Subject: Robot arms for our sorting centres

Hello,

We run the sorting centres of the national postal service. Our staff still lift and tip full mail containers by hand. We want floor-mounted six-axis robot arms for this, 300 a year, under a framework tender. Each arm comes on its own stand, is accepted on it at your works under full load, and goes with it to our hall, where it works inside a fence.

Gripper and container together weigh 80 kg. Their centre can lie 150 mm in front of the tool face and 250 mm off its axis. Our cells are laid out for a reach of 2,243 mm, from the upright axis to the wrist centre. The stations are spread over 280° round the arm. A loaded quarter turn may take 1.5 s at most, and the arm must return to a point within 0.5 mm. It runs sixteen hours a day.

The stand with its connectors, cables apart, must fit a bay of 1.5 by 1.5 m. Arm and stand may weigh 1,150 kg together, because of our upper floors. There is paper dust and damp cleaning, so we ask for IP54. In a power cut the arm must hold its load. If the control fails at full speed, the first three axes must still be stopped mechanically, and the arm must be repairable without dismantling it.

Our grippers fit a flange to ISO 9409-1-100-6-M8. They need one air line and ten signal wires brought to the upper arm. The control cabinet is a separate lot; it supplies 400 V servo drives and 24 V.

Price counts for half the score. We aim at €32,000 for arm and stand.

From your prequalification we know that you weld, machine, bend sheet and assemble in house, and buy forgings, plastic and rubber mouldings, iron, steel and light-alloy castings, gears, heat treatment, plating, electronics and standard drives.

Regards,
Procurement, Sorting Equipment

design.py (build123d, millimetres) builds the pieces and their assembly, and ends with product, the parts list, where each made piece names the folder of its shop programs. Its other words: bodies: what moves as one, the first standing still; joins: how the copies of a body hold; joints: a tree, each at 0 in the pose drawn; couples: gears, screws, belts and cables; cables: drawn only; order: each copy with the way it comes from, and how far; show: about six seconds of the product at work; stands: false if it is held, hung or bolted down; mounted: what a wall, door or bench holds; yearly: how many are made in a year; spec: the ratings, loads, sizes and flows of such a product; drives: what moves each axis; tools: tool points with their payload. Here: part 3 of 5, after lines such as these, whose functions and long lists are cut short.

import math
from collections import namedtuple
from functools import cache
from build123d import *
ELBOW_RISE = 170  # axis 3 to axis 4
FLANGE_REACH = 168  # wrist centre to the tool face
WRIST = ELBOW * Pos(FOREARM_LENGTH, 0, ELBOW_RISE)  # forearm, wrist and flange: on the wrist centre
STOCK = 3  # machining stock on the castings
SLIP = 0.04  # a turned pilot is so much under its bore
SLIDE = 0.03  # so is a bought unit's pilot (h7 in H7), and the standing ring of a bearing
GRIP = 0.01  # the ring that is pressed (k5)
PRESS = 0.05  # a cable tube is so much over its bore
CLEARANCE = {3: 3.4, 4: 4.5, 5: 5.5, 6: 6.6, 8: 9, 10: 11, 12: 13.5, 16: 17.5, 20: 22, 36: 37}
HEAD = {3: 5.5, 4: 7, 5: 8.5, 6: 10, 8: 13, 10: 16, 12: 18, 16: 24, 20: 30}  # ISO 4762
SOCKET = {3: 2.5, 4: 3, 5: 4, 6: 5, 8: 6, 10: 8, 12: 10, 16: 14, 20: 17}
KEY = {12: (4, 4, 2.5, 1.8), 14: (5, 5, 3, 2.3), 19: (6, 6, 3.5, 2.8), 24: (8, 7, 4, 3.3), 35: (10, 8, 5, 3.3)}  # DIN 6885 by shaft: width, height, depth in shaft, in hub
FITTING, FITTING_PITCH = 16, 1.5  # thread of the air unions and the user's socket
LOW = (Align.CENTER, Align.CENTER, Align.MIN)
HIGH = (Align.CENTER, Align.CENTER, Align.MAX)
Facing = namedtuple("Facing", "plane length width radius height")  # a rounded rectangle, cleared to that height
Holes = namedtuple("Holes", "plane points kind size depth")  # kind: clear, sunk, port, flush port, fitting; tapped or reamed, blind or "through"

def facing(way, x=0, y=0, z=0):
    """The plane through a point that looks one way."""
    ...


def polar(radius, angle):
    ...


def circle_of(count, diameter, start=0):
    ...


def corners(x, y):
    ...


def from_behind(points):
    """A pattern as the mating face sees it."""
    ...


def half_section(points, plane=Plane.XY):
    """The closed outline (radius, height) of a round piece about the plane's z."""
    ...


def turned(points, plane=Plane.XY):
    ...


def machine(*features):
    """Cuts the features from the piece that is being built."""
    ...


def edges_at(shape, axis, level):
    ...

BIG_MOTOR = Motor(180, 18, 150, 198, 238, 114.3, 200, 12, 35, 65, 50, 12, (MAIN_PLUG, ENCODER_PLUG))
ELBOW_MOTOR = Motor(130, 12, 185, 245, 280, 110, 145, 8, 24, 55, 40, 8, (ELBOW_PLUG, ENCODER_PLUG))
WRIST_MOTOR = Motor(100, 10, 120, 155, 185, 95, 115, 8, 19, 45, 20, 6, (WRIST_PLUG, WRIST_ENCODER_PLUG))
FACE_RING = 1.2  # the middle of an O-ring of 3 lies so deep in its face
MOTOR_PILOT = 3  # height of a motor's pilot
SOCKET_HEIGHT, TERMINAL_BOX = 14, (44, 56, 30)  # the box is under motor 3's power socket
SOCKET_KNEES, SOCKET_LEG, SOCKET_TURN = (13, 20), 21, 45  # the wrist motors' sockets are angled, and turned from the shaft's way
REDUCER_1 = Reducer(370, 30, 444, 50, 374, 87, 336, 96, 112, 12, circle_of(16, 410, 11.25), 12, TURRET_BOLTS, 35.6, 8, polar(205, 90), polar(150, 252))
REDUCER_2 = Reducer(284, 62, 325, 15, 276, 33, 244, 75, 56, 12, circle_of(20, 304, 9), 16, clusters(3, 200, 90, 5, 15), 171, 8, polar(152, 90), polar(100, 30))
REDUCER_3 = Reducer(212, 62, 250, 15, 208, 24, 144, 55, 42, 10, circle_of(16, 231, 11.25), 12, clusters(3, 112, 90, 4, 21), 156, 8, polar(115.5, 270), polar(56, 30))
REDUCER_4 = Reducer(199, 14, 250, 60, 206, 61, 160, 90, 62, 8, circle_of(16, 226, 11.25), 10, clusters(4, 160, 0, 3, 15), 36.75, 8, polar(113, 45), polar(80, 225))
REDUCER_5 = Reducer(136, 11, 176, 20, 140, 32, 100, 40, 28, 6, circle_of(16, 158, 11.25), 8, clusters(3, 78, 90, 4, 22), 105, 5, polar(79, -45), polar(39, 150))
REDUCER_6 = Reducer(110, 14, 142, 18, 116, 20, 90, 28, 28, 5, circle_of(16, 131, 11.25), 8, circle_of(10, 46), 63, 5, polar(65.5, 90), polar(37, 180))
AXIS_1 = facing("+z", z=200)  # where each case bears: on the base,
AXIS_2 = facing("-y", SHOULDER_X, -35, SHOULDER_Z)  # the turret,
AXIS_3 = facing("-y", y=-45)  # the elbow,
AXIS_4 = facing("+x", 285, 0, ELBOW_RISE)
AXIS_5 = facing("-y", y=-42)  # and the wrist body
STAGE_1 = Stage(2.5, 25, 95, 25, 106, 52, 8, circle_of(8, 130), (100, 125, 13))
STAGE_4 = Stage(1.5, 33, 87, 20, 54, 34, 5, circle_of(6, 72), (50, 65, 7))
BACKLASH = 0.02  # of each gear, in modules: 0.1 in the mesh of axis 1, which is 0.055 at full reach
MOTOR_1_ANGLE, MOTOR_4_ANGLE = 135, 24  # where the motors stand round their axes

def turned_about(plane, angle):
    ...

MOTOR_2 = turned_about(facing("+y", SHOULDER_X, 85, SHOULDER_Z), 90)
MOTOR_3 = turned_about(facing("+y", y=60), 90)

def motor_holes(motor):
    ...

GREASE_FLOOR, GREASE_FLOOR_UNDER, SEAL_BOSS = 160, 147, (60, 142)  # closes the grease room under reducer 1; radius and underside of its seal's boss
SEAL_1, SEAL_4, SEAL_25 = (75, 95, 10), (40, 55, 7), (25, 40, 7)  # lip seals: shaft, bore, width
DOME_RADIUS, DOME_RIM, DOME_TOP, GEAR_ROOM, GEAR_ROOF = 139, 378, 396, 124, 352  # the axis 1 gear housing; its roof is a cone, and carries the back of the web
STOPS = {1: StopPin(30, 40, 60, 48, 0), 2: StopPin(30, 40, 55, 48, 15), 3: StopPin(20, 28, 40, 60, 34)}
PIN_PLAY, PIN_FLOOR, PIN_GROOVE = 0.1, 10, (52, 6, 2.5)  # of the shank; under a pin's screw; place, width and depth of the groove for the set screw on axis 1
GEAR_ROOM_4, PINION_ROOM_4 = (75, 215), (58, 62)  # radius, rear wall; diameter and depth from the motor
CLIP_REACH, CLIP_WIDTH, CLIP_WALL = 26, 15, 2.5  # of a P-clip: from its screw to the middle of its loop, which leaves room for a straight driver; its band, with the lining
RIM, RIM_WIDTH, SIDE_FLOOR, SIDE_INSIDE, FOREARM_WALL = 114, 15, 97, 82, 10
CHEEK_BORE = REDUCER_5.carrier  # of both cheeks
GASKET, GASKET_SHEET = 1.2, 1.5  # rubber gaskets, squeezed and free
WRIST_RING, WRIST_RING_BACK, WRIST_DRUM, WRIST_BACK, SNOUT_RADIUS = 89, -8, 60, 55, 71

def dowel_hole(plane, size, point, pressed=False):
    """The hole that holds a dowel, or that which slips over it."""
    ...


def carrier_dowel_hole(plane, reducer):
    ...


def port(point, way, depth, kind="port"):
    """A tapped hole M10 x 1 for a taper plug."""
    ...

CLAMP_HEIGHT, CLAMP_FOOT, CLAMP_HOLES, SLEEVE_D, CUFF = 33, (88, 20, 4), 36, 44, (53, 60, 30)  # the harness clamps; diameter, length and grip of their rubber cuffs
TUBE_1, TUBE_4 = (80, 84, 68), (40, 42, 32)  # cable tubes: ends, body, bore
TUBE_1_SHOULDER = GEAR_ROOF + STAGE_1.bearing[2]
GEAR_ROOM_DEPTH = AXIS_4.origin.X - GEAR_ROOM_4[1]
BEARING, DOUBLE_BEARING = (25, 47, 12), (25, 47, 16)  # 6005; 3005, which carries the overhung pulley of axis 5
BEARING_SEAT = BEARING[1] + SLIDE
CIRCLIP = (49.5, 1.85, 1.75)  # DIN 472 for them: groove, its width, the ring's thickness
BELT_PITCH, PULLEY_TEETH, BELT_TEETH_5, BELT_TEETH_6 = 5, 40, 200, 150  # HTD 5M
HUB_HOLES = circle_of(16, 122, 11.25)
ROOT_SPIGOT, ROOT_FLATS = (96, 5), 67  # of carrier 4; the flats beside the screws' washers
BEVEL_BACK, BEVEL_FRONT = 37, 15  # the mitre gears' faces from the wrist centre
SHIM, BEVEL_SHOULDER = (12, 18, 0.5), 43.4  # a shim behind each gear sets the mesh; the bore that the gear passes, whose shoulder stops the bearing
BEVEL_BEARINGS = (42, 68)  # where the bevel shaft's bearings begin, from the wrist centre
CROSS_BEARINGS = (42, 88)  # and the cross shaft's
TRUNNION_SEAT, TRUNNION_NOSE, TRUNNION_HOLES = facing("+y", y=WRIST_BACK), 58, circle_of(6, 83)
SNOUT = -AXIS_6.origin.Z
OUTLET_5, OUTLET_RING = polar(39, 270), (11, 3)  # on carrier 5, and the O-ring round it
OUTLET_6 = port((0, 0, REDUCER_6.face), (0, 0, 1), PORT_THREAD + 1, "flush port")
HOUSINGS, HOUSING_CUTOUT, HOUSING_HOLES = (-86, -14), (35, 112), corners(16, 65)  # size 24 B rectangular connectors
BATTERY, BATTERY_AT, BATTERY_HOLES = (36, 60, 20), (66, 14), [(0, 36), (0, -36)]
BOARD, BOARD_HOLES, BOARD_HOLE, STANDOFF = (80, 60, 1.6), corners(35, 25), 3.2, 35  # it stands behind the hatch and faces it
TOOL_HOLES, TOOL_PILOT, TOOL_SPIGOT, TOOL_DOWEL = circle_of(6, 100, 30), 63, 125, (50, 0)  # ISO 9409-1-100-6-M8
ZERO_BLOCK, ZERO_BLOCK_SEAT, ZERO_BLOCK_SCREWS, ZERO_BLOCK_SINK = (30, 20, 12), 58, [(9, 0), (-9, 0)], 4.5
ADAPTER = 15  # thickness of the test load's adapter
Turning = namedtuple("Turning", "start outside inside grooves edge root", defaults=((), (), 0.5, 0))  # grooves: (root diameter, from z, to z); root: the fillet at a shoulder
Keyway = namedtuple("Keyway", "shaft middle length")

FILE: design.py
def contour(start, steps, edge, way):
    """Radii and heights along a run of steps, every standing corner chamfered. way: 1 outside, -1 inside."""
    points = []
    for k, (diameter, end) in enumerate(steps):
        radius = diameter / 2
        before, after = (way * (radius - steps[i][0] / 2) if 0 <= i < len(steps) else 9 for i in (k - 1, k + 1))
        points += [(radius - way * edge, start), (radius, start + edge)] if before > edge else [(radius, start)]
        points += [(radius, end - edge), (radius - way * edge, end)] if after > edge else [(radius, end)]
        start = end
    return points


def grooved_bore(piece, root, start):
    """The bore in which a groove lies; none for a groove outside."""
    bore = next((d for d, to in piece.inside if to > start), 0)
    return bore if root - bore < 6 else None


def lathe_work(piece):
    """The solid of a turned piece."""
    end = piece.outside[-1][1]
    inside = contour(piece.start, piece.inside, piece.edge, -1) if piece.inside else [(0, piece.start), (0, end)]
    with BuildPart() as work:
        revolve(half_section(contour(piece.start, piece.outside, piece.edge, 1) + inside[::-1]), Axis.Z)
        for root, low, high in piece.grooves:
            wall = grooved_bore(piece, root, low) or root + 10
            revolve(half_section([(root / 2, low), (wall / 2 - 0.5, low), (wall / 2 - 0.5, high), (root / 2, high)]), Axis.Z, mode=Mode.SUBTRACT)
    return work.part


def shaft_keyway(keyway):
    """As a pocket, on the shaft's +x side."""
    width, _, depth, _ = KEY[keyway.shaft]
    return Facing(Plane((keyway.shaft / 2 - depth, 0, keyway.middle), (0, 0, 1), (1, 0, 0)), keyway.length, width, width / 2, depth + 1)


def hub_keyway(shaft, low, high):
    width, _, _, depth = KEY[shaft]
    return Solid.make_box(shaft / 2 + depth, width, high - low, Plane((0, -width / 2, low)))


# The spur gears: a pinion lies in its motor's frame, a wheel has z = 0 on the face that bears on the centre gear
def pinion_blank(stage, motor):
    end = -motor.shaft_length - (1 if stage is STAGE_1 else 5)
    return Turning(end, [(stage.module * (stage.pinion + 2), end + stage.width + 3), (stage.hub, -MOTOR_PILOT - 1)], [(motor.shaft, -MOTOR_PILOT - 1)])


def wheel_blank(stage):
    return Turning(0, [(stage.module * (stage.wheel + 2), stage.width)], [(stage.bore, stage.width)])


def wheel_holes(stage):
    top = facing("+z", z=stage.width)
    return [Holes(top, stage.holes, "clear", stage.screw, stage.width), Holes(top, stage.holes, "sunk", HEAD[stage.screw] + 1.5, stage.screw + 0.5)]


def tooth_flank(module, teeth, backlash):
    """(radius, half the tooth's angle) from root to tip of an involute of 20 degrees."""
    pitch = module * teeth / 2
    base, root, tip = pitch * math.cos(math.radians(20)), pitch - 1.25 * module, pitch + module

    def involute(radius):
        angle = math.acos(min(base / radius, 1))
        return math.tan(angle) - angle
    return [(r, math.degrees((math.pi / 2 - backlash) * module / 2 / pitch + involute(pitch) - involute(r))) for r in [root + (tip - root) * k / 5 for k in range(6)]]


def tooth_gaps(module, teeth):
    """What the hob takes out; a tooth stands on +x."""
    flank = [polar(r, half) for r, half in tooth_flank(module, teeth, BACKLASH)]
    other = [polar(r, 360 / teeth - half) for r, half in tooth_flank(module, teeth, BACKLASH)]
    with BuildSketch() as gap:
        with BuildLine():
            Spline(*flank)
            Polyline(flank[-1], polar(module * (teeth / 2 + 3), 180 / teeth), other[-1])
            Spline(*other[::-1])
            Line(other[0], flank[0])
        make_face()
    return [Rot(0, 0, 360 * k / teeth) * gap.sketch.face() for k in range(teeth)]


def pinion(stage, motor):
    blank = pinion_blank(stage, motor)
    with BuildPart() as gear:
        add(lathe_work(blank))
        extrude([Pos(0, 0, blank.start) * gap for gap in tooth_gaps(stage.module, stage.pinion)], amount=stage.width + 3, dir=(0, 0, 1), mode=Mode.SUBTRACT)
        add(hub_keyway(motor.shaft, blank.start, 0), mode=Mode.SUBTRACT)
    return gear.part


def wheel(stage):
    with BuildPart() as gear:
        add(lathe_work(wheel_blank(stage)))
        machine(*wheel_holes(stage))
        extrude(tooth_gaps(stage.module, stage.wheel), amount=stage.width, dir=(0, 0, 1), mode=Mode.SUBTRACT)
    return gear.part


def make_axis_1_pinion():
    return pinion(STAGE_1, BIG_MOTOR)


def make_axis_4_pinion():
    return pinion(STAGE_4, WRIST_MOTOR)


def make_axis_1_wheel():
    return wheel(STAGE_1)


def make_axis_4_wheel():
    return wheel(STAGE_4)


# The cable tubes lie in their reducer's frame
TUBE_1_STEP, TUBE_4_STEP = 40, 40  # where a carrier's bore narrows to hold its tube
TUBE_1_TOP = TUBE_1_SHOULDER - AXIS_1.origin.Z
TUBE_1_RING, TUBE_1_END = TUBE_1_TOP + 8, DOME_TOP + 6 - AXIS_1.origin.Z  # its O-ring in the turret; its foot runs in the seal of the base
SWIVEL = (55, 72, 9)  # 61811 in that tube's mouth: the grommet turns in it with the leads, so that they twist from the clamp in the base to that on the turret
TUBE_4_END = 220  # that of axis 4 guides the leads on through the forearm's neck, and holds them only at its far end
CABLE_TUBE_1 = Turning(SEAL_BOSS[1] - AXIS_1.origin.Z, [(SEAL_1[0], TUBE_1_STEP - 30), (TUBE_1[0] + PRESS, TUBE_1_STEP), (TUBE_1[1], TUBE_1_TOP), (TUBE_1[0] - SLIP, TUBE_1_END)],
                       [(TUBE_1[2], TUBE_1_END - SWIVEL[2]), (SWIVEL[1] - GRIP, TUBE_1_END)], [(TUBE_1[0] - 5, TUBE_1_RING - 2, TUBE_1_RING + 2)], 0.8)
CABLE_TUBE_4 = Turning(-GEAR_ROOM_DEPTH - 34, [(TUBE_4[0], -GEAR_ROOM_DEPTH - 8), (TUBE_4[1], TUBE_4_STEP), (TUBE_4[0] + PRESS, TUBE_4_STEP + 30), (TUBE_4[0] - 0.5, TUBE_4_END)], [(TUBE_4[2], TUBE_4_END)], (), 1)


def make_axis_1_cable_tube():
    with BuildPart() as tube:
        add(lathe_work(CABLE_TUBE_1))
    return tube.part


def make_axis_4_cable_tube():
    with BuildPart() as tube:
        add(lathe_work(CABLE_TUBE_4))
    return tube.part


# The wrist's turned pieces have z along their axis, outward from the wrist centre
PULLEY_SEAT, PULLEY_LENGTH = 114, 28
CARRIER_5_FACE = REDUCER_5.face - AXIS_5.origin.Y
HUB_BACK, HUB_BEARING, HUB_END = SIDE_FLOOR + 8, CARRIER_5_FACE + 9, PULLEY_SEAT - 1
WRIST_HUB = Turning(CARRIER_5_FACE, [(CHEEK_BORE - SLIP, SIDE_FLOOR), (140, HUB_BACK), (60, HUB_END)], [(SEAL_25[1], HUB_BEARING), (BEARING_SEAT, HUB_END)], [(CIRCLIP[0], HUB_BEARING + DOUBLE_BEARING[2], HUB_BEARING + DOUBLE_BEARING[2] + CIRCLIP[1])])
WRIST_HUB_HOLES = [Holes(facing("+z", z=HUB_BACK), HUB_HOLES, "clear", 6, HUB_BACK - SIDE_FLOOR), Holes(facing("+z", z=HUB_BACK), REDUCER_5.carrier_holes, "clear", 8, HUB_BACK - CARRIER_5_FACE),
                   Holes(facing("+z", z=HUB_BACK), [REDUCER_5.carrier_dowel], "reamed through", REDUCER_5.dowel, HUB_BACK - CARRIER_5_FACE)]
HUB_PORT = port((*OUTLET_5, HUB_BACK), (0, 0, 1), HUB_BACK - CARRIER_5_FACE + 1, "flush port")
CHEEK_BEARING, CHEEK_CIRCLIP = (65, CHEEK_BORE, 18), (62, 2.65, 2.5)  # 6013 and its DIN 471 ring
JOURNAL_START, TRUNNION_FLANGE = SIDE_FLOOR - CHEEK_BEARING[2], WRIST_BACK + 8
NOSE_RING, NOSE_RING_AT = (TRUNNION_NOSE - 3, 2), WRIST_BACK - 6  # the O-ring on its nose
WRIST_TRUNNION = Turning(BEVEL_BACK - 1, [(TRUNNION_NOSE - SLIP, WRIST_BACK), (96, TRUNNION_FLANGE), (72, JOURNAL_START), (CHEEK_BEARING[0] + GRIP, HUB_END)], [(BEARING_SEAT, CROSS_BEARINGS[1] + BEARING[2]), (SEAL_25[1], HUB_END)],
                         [(CIRCLIP[0], CROSS_BEARINGS[0] - CIRCLIP[1], CROSS_BEARINGS[0]), (NOSE_RING[0], NOSE_RING_AT - CHEEK_CIRCLIP[1] / 2, NOSE_RING_AT + CHEEK_CIRCLIP[1] / 2), (CHEEK_CIRCLIP[0], SIDE_FLOOR, SIDE_FLOOR + CHEEK_CIRCLIP[1])])
WRIST_TRUNNION_HOLES = [Holes(facing("+z", z=TRUNNION_FLANGE), TRUNNION_HOLES, "clear", 5, TRUNNION_FLANGE - WRIST_BACK)]
BEVEL_BORE, INPUT_6_BORE, INPUT_6_SEAT, INPUT_6_LENGTH, JOURNAL = 12, 14, 84, 25, BEARING[0] + GRIP
BEVEL_KEY, PULLEY_KEY, INPUT_6_KEY = Keyway(BEVEL_BORE, 26, 16), Keyway(WRIST_MOTOR.shaft, PULLEY_SEAT + 14, 20), Keyway(INPUT_6_BORE, INPUT_6_SEAT + 12, 16)
CROSS_SHAFT = Turning(BEVEL_FRONT + 0.5, [(BEVEL_BORE, BEVEL_BACK + SHIM[2]), (JOURNAL, CROSS_BEARINGS[0] + BEARING[2]), (30, CROSS_BEARINGS[1]), (JOURNAL, PULLEY_SEAT), (WRIST_MOTOR.shaft, PULLEY_SEAT + PULLEY_LENGTH - 1)])
BEVEL_SHAFT = Turning(BEVEL_FRONT + 0.5, [(BEVEL_BORE, BEVEL_BACK + SHIM[2]), (JOURNAL, BEVEL_BEARINGS[0] + BEARING[2]), (30, BEVEL_BEARINGS[1]), (JOURNAL, INPUT_6_SEAT), (INPUT_6_BORE, INPUT_6_SEAT + INPUT_6_LENGTH - 0.5)])
BEVEL_END_THREAD = Holes(facing("-z", z=BEVEL_FRONT + 0.5), [(0, 0)], "tapped", 4, 12)
INPUT_END_THREAD = Holes(facing("+z", z=BEVEL_SHAFT.outside[-1][1]), [(0, 0)], "tapped", 4, 12)
CARRIER_6_FACE, FLANGE_FLOOR = SNOUT + REDUCER_6.face, FLANGE_REACH - 16
TOOL_FLANGE = Turning(CARRIER_6_FACE - 4, [(TOOL_SPIGOT - SLIP, FLANGE_REACH)], [(REDUCER_6.carrier, CARRIER_6_FACE), (20, FLANGE_FLOOR), (TOOL_PILOT, FLANGE_REACH)], (), 0.8)
TOOL_FACE = facing("+z", z=FLANGE_REACH)
TOOL_FLANGE_HOLES = [Holes(TOOL_FACE, TOOL_HOLES, "tapped", 8, 16), Holes(TOOL_FACE, [TOOL_DOWEL], "reamed", 8, 10), Holes(facing("+z", z=FLANGE_FLOOR), REDUCER_6.carrier_holes, "clear", 8, FLANGE_FLOOR - CARRIER_6_FACE)]
TOOL_FLANGE_DOWEL = carrier_dowel_hole(facing("-z", z=CARRIER_6_FACE), REDUCER_6)
ZERO_SLOT = facing("+y", 0, ZERO_BLOCK_SEAT, FLANGE_FLOOR)

TOOL_FLANGE_SIDE = [Facing(ZERO_SLOT, ZERO_BLOCK[0] + SLIP, 2 * (FLANGE_REACH - FLANGE_FLOOR + 12), 10, 2 * STOCK), Holes(ZERO_SLOT, ZERO_BLOCK_SCREWS, "tapped", 4, 10)]
TEST_ADAPTER = Turning(FLANGE_REACH - 6, [(TOOL_PILOT - SLIP, FLANGE_REACH), (126, FLANGE_REACH + ADAPTER)], [(30, FLANGE_REACH + ADAPTER)], (), 0.8)
TEST_ADAPTER_HOLES = [Holes(facing("+z", z=FLANGE_REACH + ADAPTER), TOOL_HOLES, "clear", 8, ADAPTER), Holes(facing("+z", z=FLANGE_REACH + ADAPTER), [TOOL_DOWEL], "reamed through", 8, ADAPTER)]
LOCK_GROOVE = (STOPS[1].shank - 2 * PIN_GROOVE[2], -PIN_GROOVE[0] - PIN_GROOVE[1] / 2, -PIN_GROOVE[0] + PIN_GROOVE[1] / 2)
STOP_PIN_SHAPES = {k: Turning(-pin.socket, [(pin.shank - PIN_PLAY, 0), (pin.diameter, pin.free)], (), [LOCK_GROOVE] * (k == 1), 0.8, (pin.shank - pin.diameter) / 2 - 1) for k, pin in STOPS.items()}
STOP_PIN_THREADS = {k: Holes(facing("+z", z=pin.free) if k == 1 else facing("-z", z=-pin.socket), [(0, 0)], "tapped", 8, 12) for k, pin in STOPS.items()}  # for the puller, or for the screw
STOP_SLEEVES, STOP_SLEEVE_LENGTH = {30: (36, 3.3), 20: (26, 3.2)}, 19  # diameter and wall, by the pin over which it is stretched
DISC_THICK, DISCS, BRIGHT_DISCS, SPACER_LENGTH = 17, 8, (1, 5, 6), 34
TEST_DISC = Turning(0, [(268, DISC_THICK)], [(CLEARANCE[36], DISC_THICK)], (), 1.5)
TEST_SPACER = Turning(0, [(62, SPACER_LENGTH)], [(CLEARANCE[36], SPACER_LENGTH)], (), 1)


def make_stop_pin(k):
    with BuildPart() as pin:
        add(lathe_work(STOP_PIN_SHAPES[k]))
        fillet(edges_at(pin, Axis.Z, 0).filter_by(GeomType.CIRCLE).sort_by(SortBy.RADIUS)[0], STOP_PIN_SHAPES[k].root)
        machine(STOP_PIN_THREADS[k])
    return pin.part


def make_stop_sleeve(k):
    diameter, wall = STOP_SLEEVES[STOPS[k].diameter]
    with BuildPart() as sleeve:
        with BuildSketch():
            Circle(diameter / 2)
            Circle(diameter / 2 - wall, mode=Mode.SUBTRACT)
        extrude(amount=STOP_SLEEVE_LENGTH)
    return sleeve.part


def make_wrist_hub():
    with BuildPart() as hub:
        add(lathe_work(WRIST_HUB))
        machine(*WRIST_HUB_HOLES, HUB_PORT)
    return hub.part


def make_wrist_trunnion():
    with BuildPart() as trunnion:
        add(lathe_work(WRIST_TRUNNION))
        machine(*WRIST_TRUNNION_HOLES)
    return trunnion.part


def make_cross_shaft():
    with BuildPart() as shaft:
        add(lathe_work(CROSS_SHAFT))
        machine(BEVEL_END_THREAD, shaft_keyway(BEVEL_KEY), shaft_keyway(PULLEY_KEY))
    return shaft.part


def make_bevel_shaft():
    with BuildPart() as shaft:
        add(lathe_work(BEVEL_SHAFT))
        machine(BEVEL_END_THREAD, INPUT_END_THREAD, shaft_keyway(BEVEL_KEY), shaft_keyway(INPUT_6_KEY))
    return shaft.part


def make_tool_flange():
    with BuildPart() as flange:
        add(lathe_work(TOOL_FLANGE))
        machine(*TOOL_FLANGE_HOLES, *TOOL_FLANGE_SIDE, TOOL_FLANGE_DOWEL)
    return flange.part


def make_test_adapter():
    with BuildPart() as adapter:
        add(lathe_work(TEST_ADAPTER))
        machine(*TEST_ADAPTER_HOLES)
    return adapter.part


def make_test_disc():
    with BuildPart() as disc:
        add(lathe_work(TEST_DISC))
    return disc.part


def make_test_spacer():
    with BuildPart() as spacer:
        add(lathe_work(TEST_SPACER))
    return spacer.part


# ================================================================== bought parts
@cache
def make_cap_screw(size, length):
    with BuildPart() as screw:
        add(turned([(0, -length), (size / 2 - 0.6, -length), (size / 2, 0.6 - length), (size / 2, 0), (HEAD[size] / 2, 0), (HEAD[size] / 2, 0.9 * size), (0.44 * HEAD[size], size), (0, size)]))
        with BuildSketch(Plane.XY.offset(size)):
            RegularPolygon(SOCKET[size] / 2, 6, major_radius=False)
        extrude(amount=-0.55 * size, mode=Mode.SUBTRACT)
    return screw.part


def make_bottom_screw():
    """ISO 7380 M4 x 10."""
    with BuildPart() as screw:
        with BuildSketch(Plane.XZ):
            with BuildLine():
                Polyline((1.6, 2.2), (0, 2.2), (0, -10), (1.5, -10), (2, -9.5), (2, 0), (3.8, 0), (3.8, 0.3))
                RadiusArc((3.8, 0.3), (1.6, 2.2), -4)
            make_face()
        revolve(axis=Axis.Z)
        with BuildSketch(Plane.XY.offset(2.2)):
            RegularPolygon(1.25, 6, major_radius=False)
        extrude(amount=-1.3, mode=Mode.SUBTRACT)
    return screw.part


def hexagon(flats, height):
    """A nut's or a bolt head's body, on z = 0."""
    with BuildPart() as body:
        with BuildSketch():
            RegularPolygon(flats / 2, 6, major_radius=False)
        extrude(amount=height)
        add(turned([(0, 0), (flats / 2, 0), (0.58 * flats, 0.1 * height), (0.58 * flats, 0.9 * height), (flats / 2, height), (0, height)]), mode=Mode.INTERSECT)
    return body.part


def make_nut(size, flats, height):
    with BuildPart() as nut:
        add(hexagon(flats, height))
        Cylinder(size / 2, height, align=LOW, mode=Mode.SUBTRACT)
    return nut.part


LOAD_BOLT, ANCHOR = 310, 58  # length of the M36 bolt; height of an anchor stud above the floor


def make_load_bolt():
    with BuildPart() as bolt:
        add(hexagon(55, 34))
        add(turned([(0, 0), (18, 0), (18, 3 - LOAD_BOLT), (15, -LOAD_BOLT), (0, -LOAD_BOLT)]))
    return bolt.part


def make_pin(diameter, length):
    with BuildPart() as pin:
        Cylinder(diameter / 2, length, align=LOW)
        chamfer(pin.edges().filter_by(GeomType.CIRCLE), diameter / 10)
    return pin.part


def make_ring(bore, outside, width):
    """A washer or a shim."""
    with BuildPart() as ring:
        Cylinder(outside / 2, width, align=LOW)
        Cylinder(bore / 2, width, align=LOW, mode=Mode.SUBTRACT)
    return ring.part


def raceway(radius, low, high):
    """Where a bearing's balls run in its inner ring"""
    middle = (low + high) / 2
    return [(radius, low), (radius, middle - 2), (radius - 1.2, middle - 1.4), (radius - 1.2, middle + 1.4), (radius, middle + 2), (radius, high)]


def make_inner_ring(bore, outside, width):
    with BuildPart() as ring:
        add(turned([(bore / 2, width), (bore / 2, 0), *raceway(bore / 2 + 3.5, 0, width)]))
    return ring.part


def make_outer_ring(bore, outside, width):
    """With its balls and seals."""
    with BuildPart() as ring:
        lip = outside / 2 - (outside - bore) / 6
        add(turned([(lip, 0.3), (lip, 0), (outside / 2, 0), (outside / 2, width), (lip, width), (lip, width - 0.3), *raceway(bore / 2 + 3.6, 0.3, width - 0.3)[::-1]]))
    return ring.part


def make_o_ring(bore, cord):
    with BuildPart() as ring:
        Torus(bore / 2 + cord / 2, cord / 2)
    return ring.part


def make_lip_seal(shaft, bore, width):
    """Its air side on z = 0."""
    inner, room = shaft / 2, (bore - shaft) / 2
    shell = [(0.93, 0), (1, 0.1), (1, 0.9), (0.93, 1), (0.76, 1), (0.72, 0.95), (0.72, 0.28)]
    lip = [(0.3, 0.28), (0.25, 0.42), (0.3, 0.56), (0.36, 0.8), (0.3, 0.95), (0.23, 0.95), (0, 0.72), (0.2, 0.28), (0.22, 0)]
    with BuildPart() as seal:
        add(turned([(inner + a * room, b * width) for a, b in shell] + [(inner + a * width, b * width) for a, b in lip]))
    return seal.part


def make_circlip(groove, thickness, side):
    """side: 1 in a bore, -1 on a shaft."""
    band = 0.09 * groove
    with BuildPart() as clip:
        with BuildSketch():
            Circle(groove / 2 + band * (side < 0))
            Circle(groove / 2 - band * (side > 0), mode=Mode.SUBTRACT)
            Rectangle(7, groove, align=(Align.CENTER, Align.MAX), mode=Mode.SUBTRACT)
            with PolarLocations(groove / 2 - side * band / 2, 2, -104, 56):  # for the pliers
                Circle(1.2, mode=Mode.SUBTRACT)
        extrude(amount=thickness)
    return clip.part


def make_key(keyway):
    width, height, _, _ = KEY[keyway.shaft]
    with BuildPart() as key:
        with BuildSketch():
            SlotOverall(keyway.length, width)
        extrude(amount=height)
    return key.part


def make_eye_bolt():
    with BuildPart() as bolt:
        add(turned([(0, -30), (8.5, -30), (10, -28.5), (10, 0), (20, 0), (20, 6.3), (4.5, 14), (0, 14)]))
        with Locations((0, 0, 35)):
            Torus(28, 8, rotation=(90, 0, 0))
    return bolt.part


def make_grease_plug():
    with BuildPart() as plug:
        Cylinder(5, 8, align=HIGH)
        with BuildSketch():
            RegularPolygon(2.5, 6, major_radius=False)
        extrude(amount=-4, mode=Mode.SUBTRACT)
    return plug.part


def make_harness_clamp():
    """Its foot along x on z = 0; the sleeve runs along y."""
    with BuildPart() as clamp:
        with BuildSketch():
            RectangleRounded(*CLAMP_FOOT[:2], 6)
        extrude(amount=CLAMP_FOOT[2])
        Box(CUFF[0] / 2, CLAMP_FOOT[1] - 2, CLAMP_HEIGHT / 2, align=LOW)
        with Locations((0, 0, CLAMP_HEIGHT)):
            Cylinder(CUFF[0] / 2 + 1.5, CLAMP_FOOT[1] - 2, rotation=(90, 0, 0))
            Cylinder(CUFF[0] / 2, CLAMP_FOOT[1], rotation=(90, 0, 0), mode=Mode.SUBTRACT)
        machine(Holes(facing("+z", z=CLAMP_FOOT[2]), [(CLAMP_HOLES, 0), (-CLAMP_HOLES, 0)], "clear", 6, CLAMP_FOOT[2]))
    return clamp.part


def make_clamp_cuff():
    """It grips the sleeve under the band, and its mouths are flared."""
    bore, outside, end, grip = (size / 2 for size in (SLEEVE_D, *CUFF))
    half = [(bore, grip), (bore + 2, end), (outside - 1, end), (outside, end - 1)]
    with BuildPart() as cuff:
        add(turned(half + from_behind(half)[::-1], facing("+y", z=CLAMP_HEIGHT)))
    return cuff.part


def make_lead_clip(bore):
    """A P-clip: its tab on z = 0, its loop toward +x."""
    with BuildPart() as clip:
        with BuildSketch():
            Circle(CLIP_WIDTH / 2)
            Rectangle(CLIP_REACH - 3, CLIP_WIDTH, align=(Align.MIN, Align.CENTER))
            Circle(CLEARANCE[6] / 2, mode=Mode.SUBTRACT)
        extrude(amount=CLIP_WALL)
        with BuildSketch(facing("-y", CLIP_REACH, 0, bore / 2 + CLIP_WALL)):
            Circle(bore / 2 + CLIP_WALL)
            Circle(bore / 2, mode=Mode.SUBTRACT)
        extrude(amount=CLIP_WIDTH / 2, both=True)
    return clip.part


CABLE_TIE_BUNDLE = 44  # diameter of the bundle that it is drawn round
CABLE_TIE_W = 4.8  # strap width
CABLE_TIE_T = 1.3  # strap thickness
CABLE_TIE_HEAD_L = 8  # head length, along the strap
CABLE_TIE_HEAD_W = 7.9  # width over all, across the head or its screw eye
CABLE_TIE_HEAD_H = 5.6  # head height, outward from the bundle
CABLE_TIE_HOLE = 0  # screw hole in the eye, 0 without one
CABLE_TIE_EYE_T = 0  # thickness of the eye, 0 without one


def make_cable_tie_tie():
    r = CABLE_TIE_BUNDLE / 2
    with BuildPart() as tie:
        with Locations((-r - CABLE_TIE_T / 2, 0, -r - CABLE_TIE_HEAD_H / 2)):
            Box(CABLE_TIE_HEAD_L, CABLE_TIE_HEAD_W, CABLE_TIE_HEAD_H)
            fillet(tie.edges().filter_by(Axis.Z), CABLE_TIE_HEAD_L / 5)
            fillet(tie.faces().sort_by(Axis.Z)[0].edges(), CABLE_TIE_T / 3)
            Box(CABLE_TIE_T * 2, CABLE_TIE_W + 0.6, CABLE_TIE_HEAD_H, mode=Mode.SUBTRACT)  # the slot for the tail
            Box(CABLE_TIE_T, CABLE_TIE_W, CABLE_TIE_HEAD_H)  # the tail, cut flush
        with BuildSketch(Plane.XZ):  # the strap leaves the head sideways and comes back down into it
            Circle(r + CABLE_TIE_T)
            with Locations((-(r + CABLE_TIE_T) / 2, -(r + CABLE_TIE_T) / 2)):
                Rectangle(r + CABLE_TIE_T, r + CABLE_TIE_T)
            Circle(r, mode=Mode.SUBTRACT)
            with Locations((-r / 2, -r / 2)):
                Rectangle(r, r, mode=Mode.SUBTRACT)
        extrude(amount=CABLE_TIE_W / 2, both=True)
        if CABLE_TIE_HOLE:  # the screw eye below the head, its back flush with the head's side, so that the tail runs along the wall
            with BuildSketch(Plane((-r - CABLE_TIE_T / 2 - CABLE_TIE_HEAD_L / 2, 0, -r - CABLE_TIE_HEAD_H - CABLE_TIE_HOLE), (0, 1, 0), (1, 0, 0))):
                Circle(CABLE_TIE_HOLE)
                with Locations((0, CABLE_TIE_HOLE / 2 + 0.5)):
                    Rectangle(1.4 * CABLE_TIE_HOLE, CABLE_TIE_HOLE + 1)
                Circle(CABLE_TIE_HOLE / 2, mode=Mode.SUBTRACT)
            extrude(amount=CABLE_TIE_EYE_T)
    return tie.part


# The harness holds a power lead and an encoder lead for each motor, then the air hose, the user's cable and the lower arm's earth wire
LEADS = (12, 6.5, 12, 6.5, 10, 6.5, 8.5, 6.5, 8.5, 6.5, 8.5, 6.5, 8, 6.5, 4.5)
WRIST_LEADS, AIR, USER, BOND = 8, 12, 13, 14  # places in that list
BUNDLE, WRIST_BUNDLE = circle_of(10, 31) + circle_of(5, 13, 36), circle_of(4, 11, 45)  # where they lie in the sleeves,
GROMMET_1_HOLES, GROMMET_4_HOLES = circle_of(10, 39) + circle_of(5, 16, 36), circle_of(4, 17, 45)  # and in the grommets


def make_grommet(bore, seat, holes, leads, bead=0):
    """A sealing insert with a hole for each lead. Its collar stands on z = 0; a bead snaps out behind a short seat."""
    plug, collar = bore / 2 + 1, bore / 2 + 3.4
    with BuildPart() as grommet:
        add(turned([(0, -15), (plug - 2, -15), (plug + bead, -seat), (plug, -seat), (plug, 0), (collar, 0), (collar, 2), (collar - 1, 3), (0, 3)]))
        for hole, lead in zip(holes, leads):
            with Locations(hole):
                Hole(lead / 2)
    return grommet.part


UNION_BACK, SOCKET_BACK = 20, 10


def make_air_union():
    with BuildPart() as union:
        add(hexagon(20, 5))
        add(turned([(0, -UNION_BACK), (6.5, -UNION_BACK), (6.5, -SOCKET_BACK), (FITTING / 2, -SOCKET_BACK), (FITTING / 2, 12), (6.5, 12), (6.5, 16), (0, 16)]))
        Hole(LEADS[AIR] / 2)
    return union.part


def make_user_socket():
    with BuildPart() as socket:
        add(hexagon(20, 5))
        add(turned([(0, -SOCKET_BACK), (FITTING / 2, -SOCKET_BACK), (FITTING / 2, 5), (7, 5), (7, 14), (6, 14), (6, 6), (4, 6), (4, 13), (0, 13)]))
    return socket.part


HOUSING_FOOT, HOUSING_BODY, HOUSING_FLANGE, HOUSING_TOP, HOOD_TOP = (45, 140, 4), (43, 120, 5), 4, 29, 100
LEVER = [(34, 10), (42, 8), (56, 24), (76, 40), (76, 48), (70, 48), (40, 30)]  # the side of a locking lever


def make_connector_housing():
    with BuildPart() as housing:
        with BuildSketch(Plane.YZ):  # a locking lever at each end
            Polygon(*LEVER, align=None)
        extrude(amount=HOUSING_BODY[0] / 2 + 5, both=True)
        mirror(about=Plane.XZ)
        Box(HOUSING_BODY[0], HOUSING_FOOT[1] + 2, 2 * HOOD_TOP, mode=Mode.SUBTRACT)
        with BuildSketch():
            RectangleRounded(*HOUSING_FOOT)
        extrude(amount=HOUSING_FLANGE)
        with BuildSketch():
            RectangleRounded(*HOUSING_BODY)
        extrude(amount=HOUSING_TOP - 10)
        with BuildSketch(Plane.XY.offset(-14)):  # the insert with its contacts
            RectangleRounded(HOUSING_CUTOUT[0] - 1, HOUSING_CUTOUT[1] - 6, 3)
        extrude(amount=HOUSING_TOP + 14)
        machine(Holes(facing("+z", z=HOUSING_FLANGE), HOUSING_HOLES, "clear", 4, HOUSING_FLANGE))
    return housing.part


def make_housing_gasket():
    with BuildPart() as gasket:
        with BuildSketch():
            RectangleRounded(*HOUSING_FOOT)
            RectangleRounded(*HOUSING_CUTOUT, 2, mode=Mode.SUBTRACT)
            with Locations(*HOUSING_HOLES):
                Circle(2, mode=Mode.SUBTRACT)
        extrude(amount=GASKET_SHEET)
    return gasket.part


def make_connector_hood():
    with BuildPart() as hood:
        with BuildSketch(Plane.XY.offset(HOUSING_TOP - 10)):
            RectangleRounded(*HOUSING_BODY)
        extrude(amount=HOOD_TOP - HOUSING_TOP - 10, taper=2)
        with Locations((0, 0, HOOD_TOP)):  # its cable gland
            Cylinder(17, 21, align=HIGH)
        with BuildSketch(Plane.XY.offset(HOUSING_TOP - 10)):
            RectangleRounded(HOUSING_CUTOUT[0] - 1, HOUSING_CUTOUT[1] - 6, 3)
        extrude(amount=10, mode=Mode.SUBTRACT)
    return hood.part


def make_standoff():
    with BuildPart() as standoff:
        with BuildSketch():
            RegularPolygon(2.75, 6, major_radius=False)
        extrude(amount=STANDOFF)
        Cylinder(1.5, 6, align=HIGH)
        with Locations((0, 0, STANDOFF)):
            Cylinder(1.5, 7, align=HIGH, mode=Mode.SUBTRACT)
    return standoff.part


BATTERY_EAR, LUG_THICK, TOOTHED_WASHER = 4, 2, (6.4, 11, 0.7)


def make_earth_lug():
    with BuildPart() as lug:
        with BuildSketch():
            Circle(6)
            Rectangle(18, 6, align=(Align.MAX, Align.CENTER))
            Circle(3.2, mode=Mode.SUBTRACT)
        extrude(amount=LUG_THICK)
        add(Solid.make_cylinder(3.2, 13, facing("-x", -12, 0, 3.3)))
    return lug.part


def make_battery_pack():
    with BuildPart() as pack:
        Box(*BATTERY, align=LOW)
        fillet(pack.edges().filter_by(Axis.Y).group_by(Axis.Z)[-1], 8)
        with BuildSketch():
            SlotCenterToCenter(2 * BATTERY_HOLES[0][1], 14, rotation=90)
        extrude(amount=BATTERY_EAR)
        machine(Holes(facing("+z", z=BATTERY_EAR), BATTERY_HOLES, "clear", 4, BATTERY_EAR))
    return pack.part


# ------------------------------------------------------------------ servo motors
def pilot_radius(bore):
    """Of a motor or reducer; h7 is wider from 250 up."""
    return (bore - (SLIP if bore > 250 else SLIDE)) / 2


def motor_section(motor, size=1):
    """The frame, its corners cut back for the screws and their key."""
    half, reach = motor.frame * size / 2, motor.circle / 2 - HEAD[motor.screw] / 2 - 1.5
    with BuildSketch() as section:
        Rectangle(2 * half, 2 * half)
        if motor.frame > 150 and size == 1:
            with Locations(*corners(half, half)):
                RectangleRounded(64, 64, 12, mode=Mode.SUBTRACT)
        else:
            Rectangle(2 * reach * size, 2 * reach * size, rotation=45, mode=Mode.INTERSECT)
    return section.sketch


def socket_feet(motor):
    """Where the power socket and the encoder socket stand, looking outward."""
    power = motor.frame / 2 + TERMINAL_BOX[2] * (motor is ELBOW_MOTOR), motor.stator - max(22, motor.plugs[0].thread * 0.75)
    return [Plane((x, 0, z), (0, 0, -1), (1, 0, 0)) for x, z in (power, (0.4 * motor.frame, (motor.brake + motor.encoder) / 2))]


def sockets(motor):
    """Their mouths."""
    if motor.plugs[0].elbow:
        return [foot.offset(SOCKET_HEIGHT) for foot in socket_feet(motor)]
    return [Plane(foot.offset(knee).origin, foot.z_dir, turned_about(foot, SOCKET_TURN).x_dir).offset(SOCKET_LEG) for foot, knee in zip(socket_feet(motor), SOCKET_KNEES)]


def socket_body(motor, signal):
    foot, mouth, plug = socket_feet(motor)[signal], sockets(motor)[signal], motor.plugs[signal]
    with BuildPart() as body:
        add(Solid.make_cylinder(plug.thread / 2, SOCKET_HEIGHT if plug.elbow else SOCKET_LEG, mouth.reverse()))
        with BuildSketch(foot):
            RectangleRounded(plug.thread + 3, plug.thread + 3, 3, 0 if plug.elbow else SOCKET_TURN)
        extrude(amount=3 if plug.elbow else SOCKET_KNEES[signal] + plug.nut / 2)
    return body.part


def motor_keyway(motor):
    return Keyway(motor.shaft, motor.key / 2 + 3 - motor.shaft_length, motor.key)


def face_groove(bore, plane):
    return turned([(bore / 2 - 0.5, 0), (bore / 2 + 3.5, 0), (bore / 2 + 3.5, -2 * FACE_RING), (bore / 2 - 0.5, -2 * FACE_RING)], plane)


def shaft_end_tap(motor):
    return Holes(facing("-z", z=-motor.shaft_length), [(0, 0)], "tapped", motor.end_screw, 2.5 * motor.end_screw)


def motor_o_ring(motor):
    return round(motor.pilot + 5)


def make_motor_stator(motor):
    with BuildPart() as stator:
        with BuildSketch():
            RectangleRounded(motor.frame, motor.frame, motor.frame / 14)
        extrude(amount=motor.flange)
        extrude(motor_section(motor), amount=motor.stator)
        Cylinder(pilot_radius(motor.pilot), MOTOR_PILOT, align=HIGH)
        if motor is BIG_MOTOR:  # grooves along three sides
            with BuildSketch(Plane.XY.offset(motor.flange)):
                with PolarLocations(motor.frame / 2, 3, 90, 270):
                    with GridLocations(0, 28, 1, 4):
                        Rectangle(6, 8)
            extrude(amount=motor.stator - motor.flange, mode=Mode.SUBTRACT)
        if motor is ELBOW_MOTOR:
            with BuildSketch(socket_feet(motor)[0]):
                RectangleRounded(*TERMINAL_BOX[:2], 4)
            extrude(amount=-TERMINAL_BOX[2])
        add(socket_body(motor, 0))
        neck, room = motor.shaft / 2 + 3.05, 0.28 * motor.frame + 0.8
        add(turned([(0, -MOTOR_PILOT), (neck, -MOTOR_PILOT), (neck, motor.flange + 8), (room, motor.flange + 8), (room, motor.stator - 14), (neck, motor.stator - 14), (neck, motor.stator), (0, motor.stator)]), mode=Mode.SUBTRACT)
        machine(Holes(facing("+z", z=motor.flange), motor_holes(motor), "clear", motor.screw, motor.flange))
        if motor is not WRIST_MOTOR:
            add(face_groove(motor_o_ring(motor), facing("-z")), mode=Mode.SUBTRACT)
    return stator.part


def make_motor_rotor(motor):
    """Shaft, magnets, brake disc and code disc."""
    neck, magnets, disc = motor.shaft / 2 + 3, 0.28 * motor.frame, 0.3 * motor.frame
    with BuildPart() as rotor:
        add(turned([(0, -motor.shaft_length), (motor.shaft / 2 - 1, -motor.shaft_length), (motor.shaft / 2, 1 - motor.shaft_length), (motor.shaft / 2, -MOTOR_PILOT - 1), (neck, -MOTOR_PILOT - 1), (neck, motor.flange + 8.1), (magnets, motor.flange + 8.1),
                    (magnets, motor.stator - 14.1), (neck, motor.stator - 14.1), (neck, motor.stator + 3), (disc, motor.stator + 3), (disc, motor.stator + 9), (5, motor.stator + 9), (5, motor.brake + 8), (20, motor.brake + 8), (20, motor.brake + 10), (0, motor.brake + 10)]))
        machine(shaft_keyway(motor_keyway(motor)), shaft_end_tap(motor))
    return rotor.part


def make_motor_brake(motor):
    disc = 0.3 * motor.frame + 2
    with BuildPart() as brake:
        extrude(Pos(0, 0, motor.stator) * motor_section(motor), amount=motor.brake - motor.stator)
        chamfer(brake.faces().sort_by(Axis.Z)[-1].edges(), 3)
        add(turned([(0, motor.stator), (disc, motor.stator), (disc, motor.stator + 9.3), (7, motor.stator + 9.3), (7, motor.brake), (0, motor.brake)]), mode=Mode.SUBTRACT)
    return brake.part


def make_motor_encoder(motor):
    with BuildPart() as encoder:
        extrude(Pos(0, 0, motor.brake) * motor_section(motor, 0.8), amount=motor.encoder - motor.brake)
        chamfer(encoder.faces().sort_by(Axis.Z)[-1].edges(), 2)
        add(socket_body(motor, 1))
        with Locations((0, 0, motor.brake)):
            Cylinder(0.3 * motor.frame, motor.encoder - motor.brake - 8, align=LOW, mode=Mode.SUBTRACT)
    return encoder.part


PLUG_NUT = 10  # thread length


def make_motor_plug(kind):
    """z = 0 on its socket's mouth; the lead leaves an angled plug along +y."""
    thread, nut, body = kind.thread / 2, kind.nut / 2, kind.nut / 2 - 2
    top = kind.elbow + body if kind.elbow else kind.leg
    with BuildPart() as plug:
        add(turned([(thread, -PLUG_NUT), (nut, -PLUG_NUT), (nut, 6), (body, 8), (body, top - 3), (0.8 * body, top), (0, top), (0, 0), (thread, 0)]))
        if kind.elbow:
            add(turned([(0, 0), (body - 2, 0), (body - 2, kind.leg - 14), (body - 0.5, kind.leg - 14), (body - 0.5, kind.leg - 4), (body - 4, kind.leg), (0, kind.leg)], facing("+y", z=kind.elbow)))
    return plug.part


# ------------------------------------------------------------------ reducers
SEALED_CARRIERS, SCALLOP, SCALLOP_WIDTH = (1, 2, 3, 5), 6, 62  # those with an O-ring in their face; the screw seats between the ribs of case 1
CASE_1_BLOCK = (315, 16)  # angle and width of the upright block on it


def main_bearing(reducer):
    """Bore, outside, width, and where the two begin."""
    rim = (reducer.pilot - reducer.carrier) / 2
    width = min(22, (reducer.pilot_depth + reducer.body_height) // 5)
    return reducer.carrier - 2 * min(10, reducer.carrier / 16), reducer.carrier + 0.6 * rim, width, (5 - reducer.pilot_depth, reducer.body_height - 3 - width)


def case_o_ring(reducer):
    """Bore and cord, and its place on the pilot."""
    cord = 3 if reducer.pilot > 150 else 2
    return reducer.pilot - 2 * cord + 1, cord, -reducer.pilot_depth / 2


def carrier_taps(reducer):
    depth = min(2 * reducer.carrier_screw + 2 - 4 * (reducer is REDUCER_4), reducer.face - 12)
    return Holes(facing("+z", z=reducer.face), reducer.carrier_holes, "tapped", reducer.carrier_screw, depth)


def carrier_o_ring(reducer):
    return reducer.bore + 18 if reducer is not REDUCER_1 else 2 * GEAR_ROOM + 12


def make_reducer_case(reducer):
    pilot, flange, body, bore = pilot_radius(reducer.pilot), reducer.flange / 2, reducer.body / 2, reducer.carrier / 2 + 0.1
    _, race, width, (low, high) = main_bearing(reducer)
    root, cord, level = case_o_ring(reducer)
    shoulder = [(flange, reducer.flange_height - 1), (flange - 1, reducer.flange_height), (body, reducer.flange_height)]
    if reducer is REDUCER_1:  # its flange slopes, and the screws stand in scallops
        shoulder = [(flange, reducer.flange_height - 14), (body + 8, reducer.flange_height + 12), (body, reducer.flange_height + 12)]
    with BuildPart() as case:
        add(turned([(bore, -reducer.pilot_depth), (pilot - 1, -reducer.pilot_depth), (pilot, 1 - reducer.pilot_depth), (pilot, level - 0.67 * cord), (root / 2, level - 0.67 * cord), (root / 2, level + 0.67 * cord), (pilot, level + 0.67 * cord), (pilot, 0), (flange, 0),
                    *shoulder, (body, reducer.body_height), (bore, reducer.body_height), (bore, high + width), (race / 2, high + width), (race / 2, high), (bore, high), (bore, low + width), (race / 2, low + width), (race / 2, low), (bore, low)]))
        if reducer is REDUCER_5:  # the case is its output, and closes the back
            add(Pos(0, 0, -reducer.pilot_depth) * make_ring(22, reducer.carrier + 2, 2))
        if reducer is REDUCER_1:
            with BuildSketch(Plane.XY.offset(reducer.flange_height - SCALLOP)):
                with PolarLocations(body + 25, len(reducer.case_holes), 180 / len(reducer.case_holes)):
                    RectangleRounded(44, SCALLOP_WIDTH, 8)
            extrude(amount=30, mode=Mode.SUBTRACT)
            with PolarLocations(flange - 1, 1, CASE_1_BLOCK[0]):
                Box(flange - body, CASE_1_BLOCK[1], reducer.flange_height + 14, align=(Align.MAX, Align.CENTER, Align.MIN))
        machine(Holes(facing("+z", z=reducer.flange_height), reducer.case_holes, "clear", reducer.screw, reducer.flange_height),
                Holes(facing("+z", z=reducer.body_height), [reducer.case_dowel], "reamed through", reducer.dowel, reducer.body_height))
    return case.part


def make_main_bearing(reducer):
    bore, outside, width, _ = main_bearing(reducer)
    return make_ring(bore + 0.1, outside, width)


def make_reducer_carrier(reducer):
    """With its cranks and cycloid discs."""
    outer, bottom, hole = pilot_radius(reducer.carrier), -reducer.pilot_depth + 2.5 * (reducer is REDUCER_5), reducer.bore / 2
    race, _, width, (low, high) = main_bearing(reducer)
    head = [(outer, reducer.face - 1), (outer - 1, reducer.face)]
    inside = [(hole, reducer.face), (hole, bottom)]
    if reducer is REDUCER_1:
        inside = [(hole, reducer.face), (hole, TUBE_1_STEP), (TUBE_1[0] / 2, TUBE_1_STEP), (TUBE_1[0] / 2, bottom)]
    if reducer is REDUCER_4:
        spigot, top = (ROOT_SPIGOT[0] - SLIP) / 2, reducer.face + ROOT_SPIGOT[1]
        head = [(outer, reducer.body_height + 1), (99, reducer.body_height + 1), (99, reducer.face - 1), (98, reducer.face), (spigot, reducer.face), (spigot, top)]
        inside = [(TUBE_4[0] / 2, top), (TUBE_4[0] / 2, TUBE_4_STEP), (hole, TUBE_4_STEP), (hole, bottom)]
    if reducer is REDUCER_6:
        inside = [(0, reducer.face), (0, reducer.face - 8), (hole, reducer.face - 8), (hole, bottom)]
    with BuildPart() as carrier:
        add(turned([(outer, bottom), *[p for z in (low, high) for p in ((outer, z - 0.05), (race / 2, z - 0.05), (race / 2, z + width + 0.05), (outer, z + width + 0.05))], *head, *inside]))
        machine(carrier_taps(reducer), dowel_hole(facing("+z", z=reducer.face), reducer.dowel, reducer.carrier_dowel, True))
        if reducer is REDUCER_5:  # the grease's way out
            outlet = facing("+z", *OUTLET_5, reducer.face)
            add([Solid.make_cylinder(3, reducer.face - bottom, outlet.reverse()), face_groove(OUTLET_RING[0], outlet)], mode=Mode.SUBTRACT)
        if reducer is REDUCER_6:
            machine(OUTLET_6)
        if reducer not in (REDUCER_4, REDUCER_6):
            add(face_groove(carrier_o_ring(reducer), facing("+z", z=reducer.face)), mode=Mode.SUBTRACT)
    return carrier.part


def centre_gear_taps(stage):
    return Holes(facing("+z"), stage.holes, "tapped through", stage.screw, 12)


def centre_gear(stage, reducer, tube, mesh, seat, journal):
    """The hollow input of reducers 1 and 4. z = 0 on the wheel's seat; its own teeth lie at mesh, below."""
    flange = stage.holes[0][0] + 1.3 * stage.screw
    with BuildPart() as gear:
        add(turned([(tube[1] / 2 + 1, mesh), (reducer.bore / 2 - 0.05, mesh), (reducer.bore / 2 - 0.05, -12), (flange, -12), (flange, 0), ((stage.bore - SLIP) / 2, 0), ((stage.bore - SLIP) / 2, seat), ((stage.bearing[0] + GRIP) / 2, seat), ((stage.bearing[0] + GRIP) / 2, journal), (tube[1] / 2 + 1, journal)]))
        machine(centre_gear_taps(stage))
    return gear.part


WHEEL_1 = turned_about(facing("+z", z=GEAR_ROOF - 5 - STAGE_1.width), MOTOR_1_ANGLE)
WHEEL_4 = turned_about(facing("-x", GEAR_ROOM_4[1] + 4 + STAGE_4.width, 0, ELBOW_RISE), -MOTOR_4_ANGLE)


def make_centre_gear_1():
    level = WHEEL_1.origin.Z
    return centre_gear(STAGE_1, REDUCER_1, TUBE_1, AXIS_1.origin.Z + TUBE_1_STEP + 0.1 - level, GEAR_ROOF - level, TUBE_1_SHOULDER - level)


def make_centre_gear_4():
    level = WHEEL_4.origin.X
    return centre_gear(STAGE_4, REDUCER_4, TUBE_4, level - AXIS_4.origin.X - TUBE_4_STEP + 0.1, level - GEAR_ROOM_4[1], level - GEAR_ROOM_4[1] + STAGE_4.bearing[2])


def input_web(floor, screw):
    """Where the head of an input gear's screw bears."""
    return floor + 1.5 * screw - 2


def input_gear(reducer, shaft, seat, floor, end, screw):
    """Keyed on a shaft from seat to floor, and drawn on by a screw from its far end; z points along the shaft."""
    radius, web = reducer.bore / 2 - 0.1, input_web(floor, screw)
    with BuildPart() as gear:
        add(turned([(shaft / 2 + 0.5, seat), (radius, seat), (radius, end - 1), (radius - 1, end), (HEAD[screw] / 2 + 1, end), (HEAD[screw] / 2 + 1, web), (CLEARANCE[screw] / 2, web), (CLEARANCE[screw] / 2, floor), (shaft / 2, floor), (shaft / 2, seat + 0.5)]))
        add(hub_keyway(shaft, seat, floor), mode=Mode.SUBTRACT)
    return gear.part


def on_shaft(motor_plane):
    """The frame of what sits on a motor's shaft: z along the shaft."""
    return motor_plane.reverse().location


def make_input_gear_2():
    return input_gear(REDUCER_2, BIG_MOTOR.shaft, MOTOR_PILOT + 1, BIG_MOTOR.shaft_length + 1, MOTOR_2.origin.Y - AXIS_2.origin.Y + REDUCER_2.face - 8, BIG_MOTOR.end_screw)


def make_input_gear_3():
    return input_gear(REDUCER_3, ELBOW_MOTOR.shaft, MOTOR_PILOT + 1, ELBOW_MOTOR.shaft_length + 1, MOTOR_3.origin.Y - AXIS_3.origin.Y + REDUCER_3.face - 8, ELBOW_MOTOR.end_screw)


def make_input_gear_6():
    return input_gear(REDUCER_6, INPUT_6_BORE, INPUT_6_SEAT, INPUT_6_SEAT + INPUT_6_LENGTH, CARRIER_6_FACE - 12, 4)


def make_input_gear_5():
    with BuildPart() as gear:
        add(lathe_work(Turning(-AXIS_5.origin.Y - 8, [(BEARING[0], HUB_BEARING - 1.5), (29, HUB_BEARING), (JOURNAL, PULLEY_SEAT), (WRIST_MOTOR.shaft, PULLEY_SEAT + PULLEY_LENGTH - 1)])))
        machine(shaft_keyway(PULLEY_KEY))
    return gear.part


# ------------------------------------------------------------------ mitre gears, pulleys and belts
BEVEL_MODULE, BEVEL_TEETH, BEVEL_FACE = 2, 20, 8

def make_mitre_gear():
    """The cones' apex is the origin."""
    pitch = BEVEL_MODULE * BEVEL_TEETH / 2
    cone = pitch * math.sqrt(2)
    toe, slant = 1 - BEVEL_FACE / cone, math.sqrt(0.5)

    def on_back(height, scale=1):  # a point on the back cone, so far above the pitch cone
        return scale * (pitch + height * slant), scale * (pitch - height * slant)
    flank = [(r * math.cos(math.radians(180 / (BEVEL_TEETH / slant) - half)) - cone, r * math.sin(math.radians(180 / (BEVEL_TEETH / slant) - half))) for r, half in tooth_flank(BEVEL_MODULE, BEVEL_TEETH / slant, 0.12)]
    flank.append((flank[-1][0] + 0.6, flank[-1][1] + 0.3))
    outline = [(h, -w) for h, w in flank[::-1]] + flank
    gap = Solid.make_loft([Wire.make_polygon([(on_back(h, scale)[0], w * scale, on_back(h, scale)[1]) for h, w in outline]) for scale in (toe - 0.08, 1.08)], ruled=True)
    with BuildPart() as gear:
        add(turned([(BEVEL_BORE / 2, BEVEL_FRONT), (on_back(-3, toe)[0], BEVEL_FRONT), on_back(BEVEL_MODULE, toe), on_back(BEVEL_MODULE), on_back(-5), (on_back(-5)[0], BEVEL_BACK), (BEVEL_BORE / 2, BEVEL_BACK)]))
        with PolarLocations(0, BEVEL_TEETH):
            add(gap, mode=Mode.SUBTRACT)
        add(hub_keyway(BEVEL_BORE, 0, BEVEL_BACK), mode=Mode.SUBTRACT)
    return gear.part


PULLEY_RADIUS, PULLEY_HUB, BELT_WIDTH = BELT_PITCH * PULLEY_TEETH / (2 * math.pi), 8, 15
BELT_LAND, BELT_BACK, BELT_TOOTH = 0.58, 1.17, [(0.58, 1.94), (1.2, 1.4), (1.5, 0)]  # from the pitch line; half a tooth
SET_SCREW = facing("+y", 0, WRIST_MOTOR.shaft / 2 + 10, PULLEY_HUB / 2).location


def make_pulley():
    """Its hub's end on z = 0."""
    tip = PULLEY_RADIUS - BELT_LAND
    with BuildPart() as pulley:
        with BuildSketch(Plane.XY.offset(PULLEY_HUB)):
            Circle(tip)
            with PolarLocations(tip, PULLEY_TEETH, 180 / PULLEY_TEETH):
                Polygon((0.3, 1.7), (-1.5, 1.5), (-2.16, 0.7), (-2.16, -0.7), (-1.5, -1.5), (0.3, -1.7), align=None, mode=Mode.SUBTRACT)
        extrude(amount=PULLEY_LENGTH - PULLEY_HUB)
        with Locations((0, 0, PULLEY_HUB), (0, 0, PULLEY_LENGTH - 1.5)):
            Cylinder(35, 1.5, align=LOW)
        Cylinder(20, PULLEY_HUB, align=LOW)
        Cylinder(WRIST_MOTOR.shaft / 2, PULLEY_LENGTH, align=LOW, mode=Mode.SUBTRACT)
        add(hub_keyway(WRIST_MOTOR.shaft, 0, PULLEY_LENGTH), mode=Mode.SUBTRACT)
        add(Solid.make_cylinder(2.5, 22, facing("+y", z=PULLEY_HUB / 2)), mode=Mode.SUBTRACT)  # for the set screw
    return pulley.part


def make_set_screw(size, length):
    with BuildPart() as screw:
        add(turned([(0, -length), (size / 2 - 0.6, -length), (size / 2, 0.6 - length), (size / 2, 0), (0, 0)]))
        with BuildSketch():
            RegularPolygon(size / 4, 6, major_radius=False)
        extrude(amount=-3, mode=Mode.SUBTRACT)
    return screw.part


def make_belt(teeth):
    """Round a pulley at the origin and one toward -x; one edge on z = 0."""
    span, wrap = BELT_PITCH * (teeth - PULLEY_TEETH) / 2, math.pi * PULLEY_RADIUS

    def on_belt(along, height):
        turn, rest = divmod(along, span + wrap)
        x, y = (-rest, PULLEY_RADIUS + height) if rest < span else (-span - (PULLEY_RADIUS + height) * math.sin((rest - span) / PULLEY_RADIUS), (PULLEY_RADIUS + height) * math.cos((rest - span) / PULLEY_RADIUS))
        return (-span - x, -y) if turn else (x, y)
    tooth = [(-u, h) for u, h in BELT_TOOTH[::-1]] + BELT_TOOTH
    with BuildPart() as belt:
        with BuildSketch():
            with Locations((-span / 2, 0)):
                SlotCenterToCenter(span, 2 * (PULLEY_RADIUS + BELT_BACK))
            add(Face(Wire.make_polygon([on_belt((k + 0.5) * BELT_PITCH + u, -BELT_LAND - h) for k in range(teeth) for u, h in tooth])), mode=Mode.SUBTRACT)
        extrude(amount=BELT_WIDTH, dir=(0, 0, 1))
    return belt.part


# ================================================================== where the pieces lie
def on(body, frame, points=((0, 0),), lift=0):
    """Places on a body, each in a frame at a point and a height."""
    return [(body, frame * Pos(x, y, lift)) for x, y in points]


FLOOR, OVER = Location(), Rot(180, 0, 0)
NEAR, FAR, DOWN = (WRIST * facing(way).location for way in ("-y", "+y", "-z"))  # outward from the wrist centre
CROSS = FAR * Rot(0, 0, 180 / BEVEL_TEETH)  # a tooth of its mitre gear stands in a gap of the other

# Each axis: its reducer, and the bodies and frames of case, carrier and input; its motor, with body and frame
Joint = namedtuple("Joint", "reducer case carrier input motor stator")
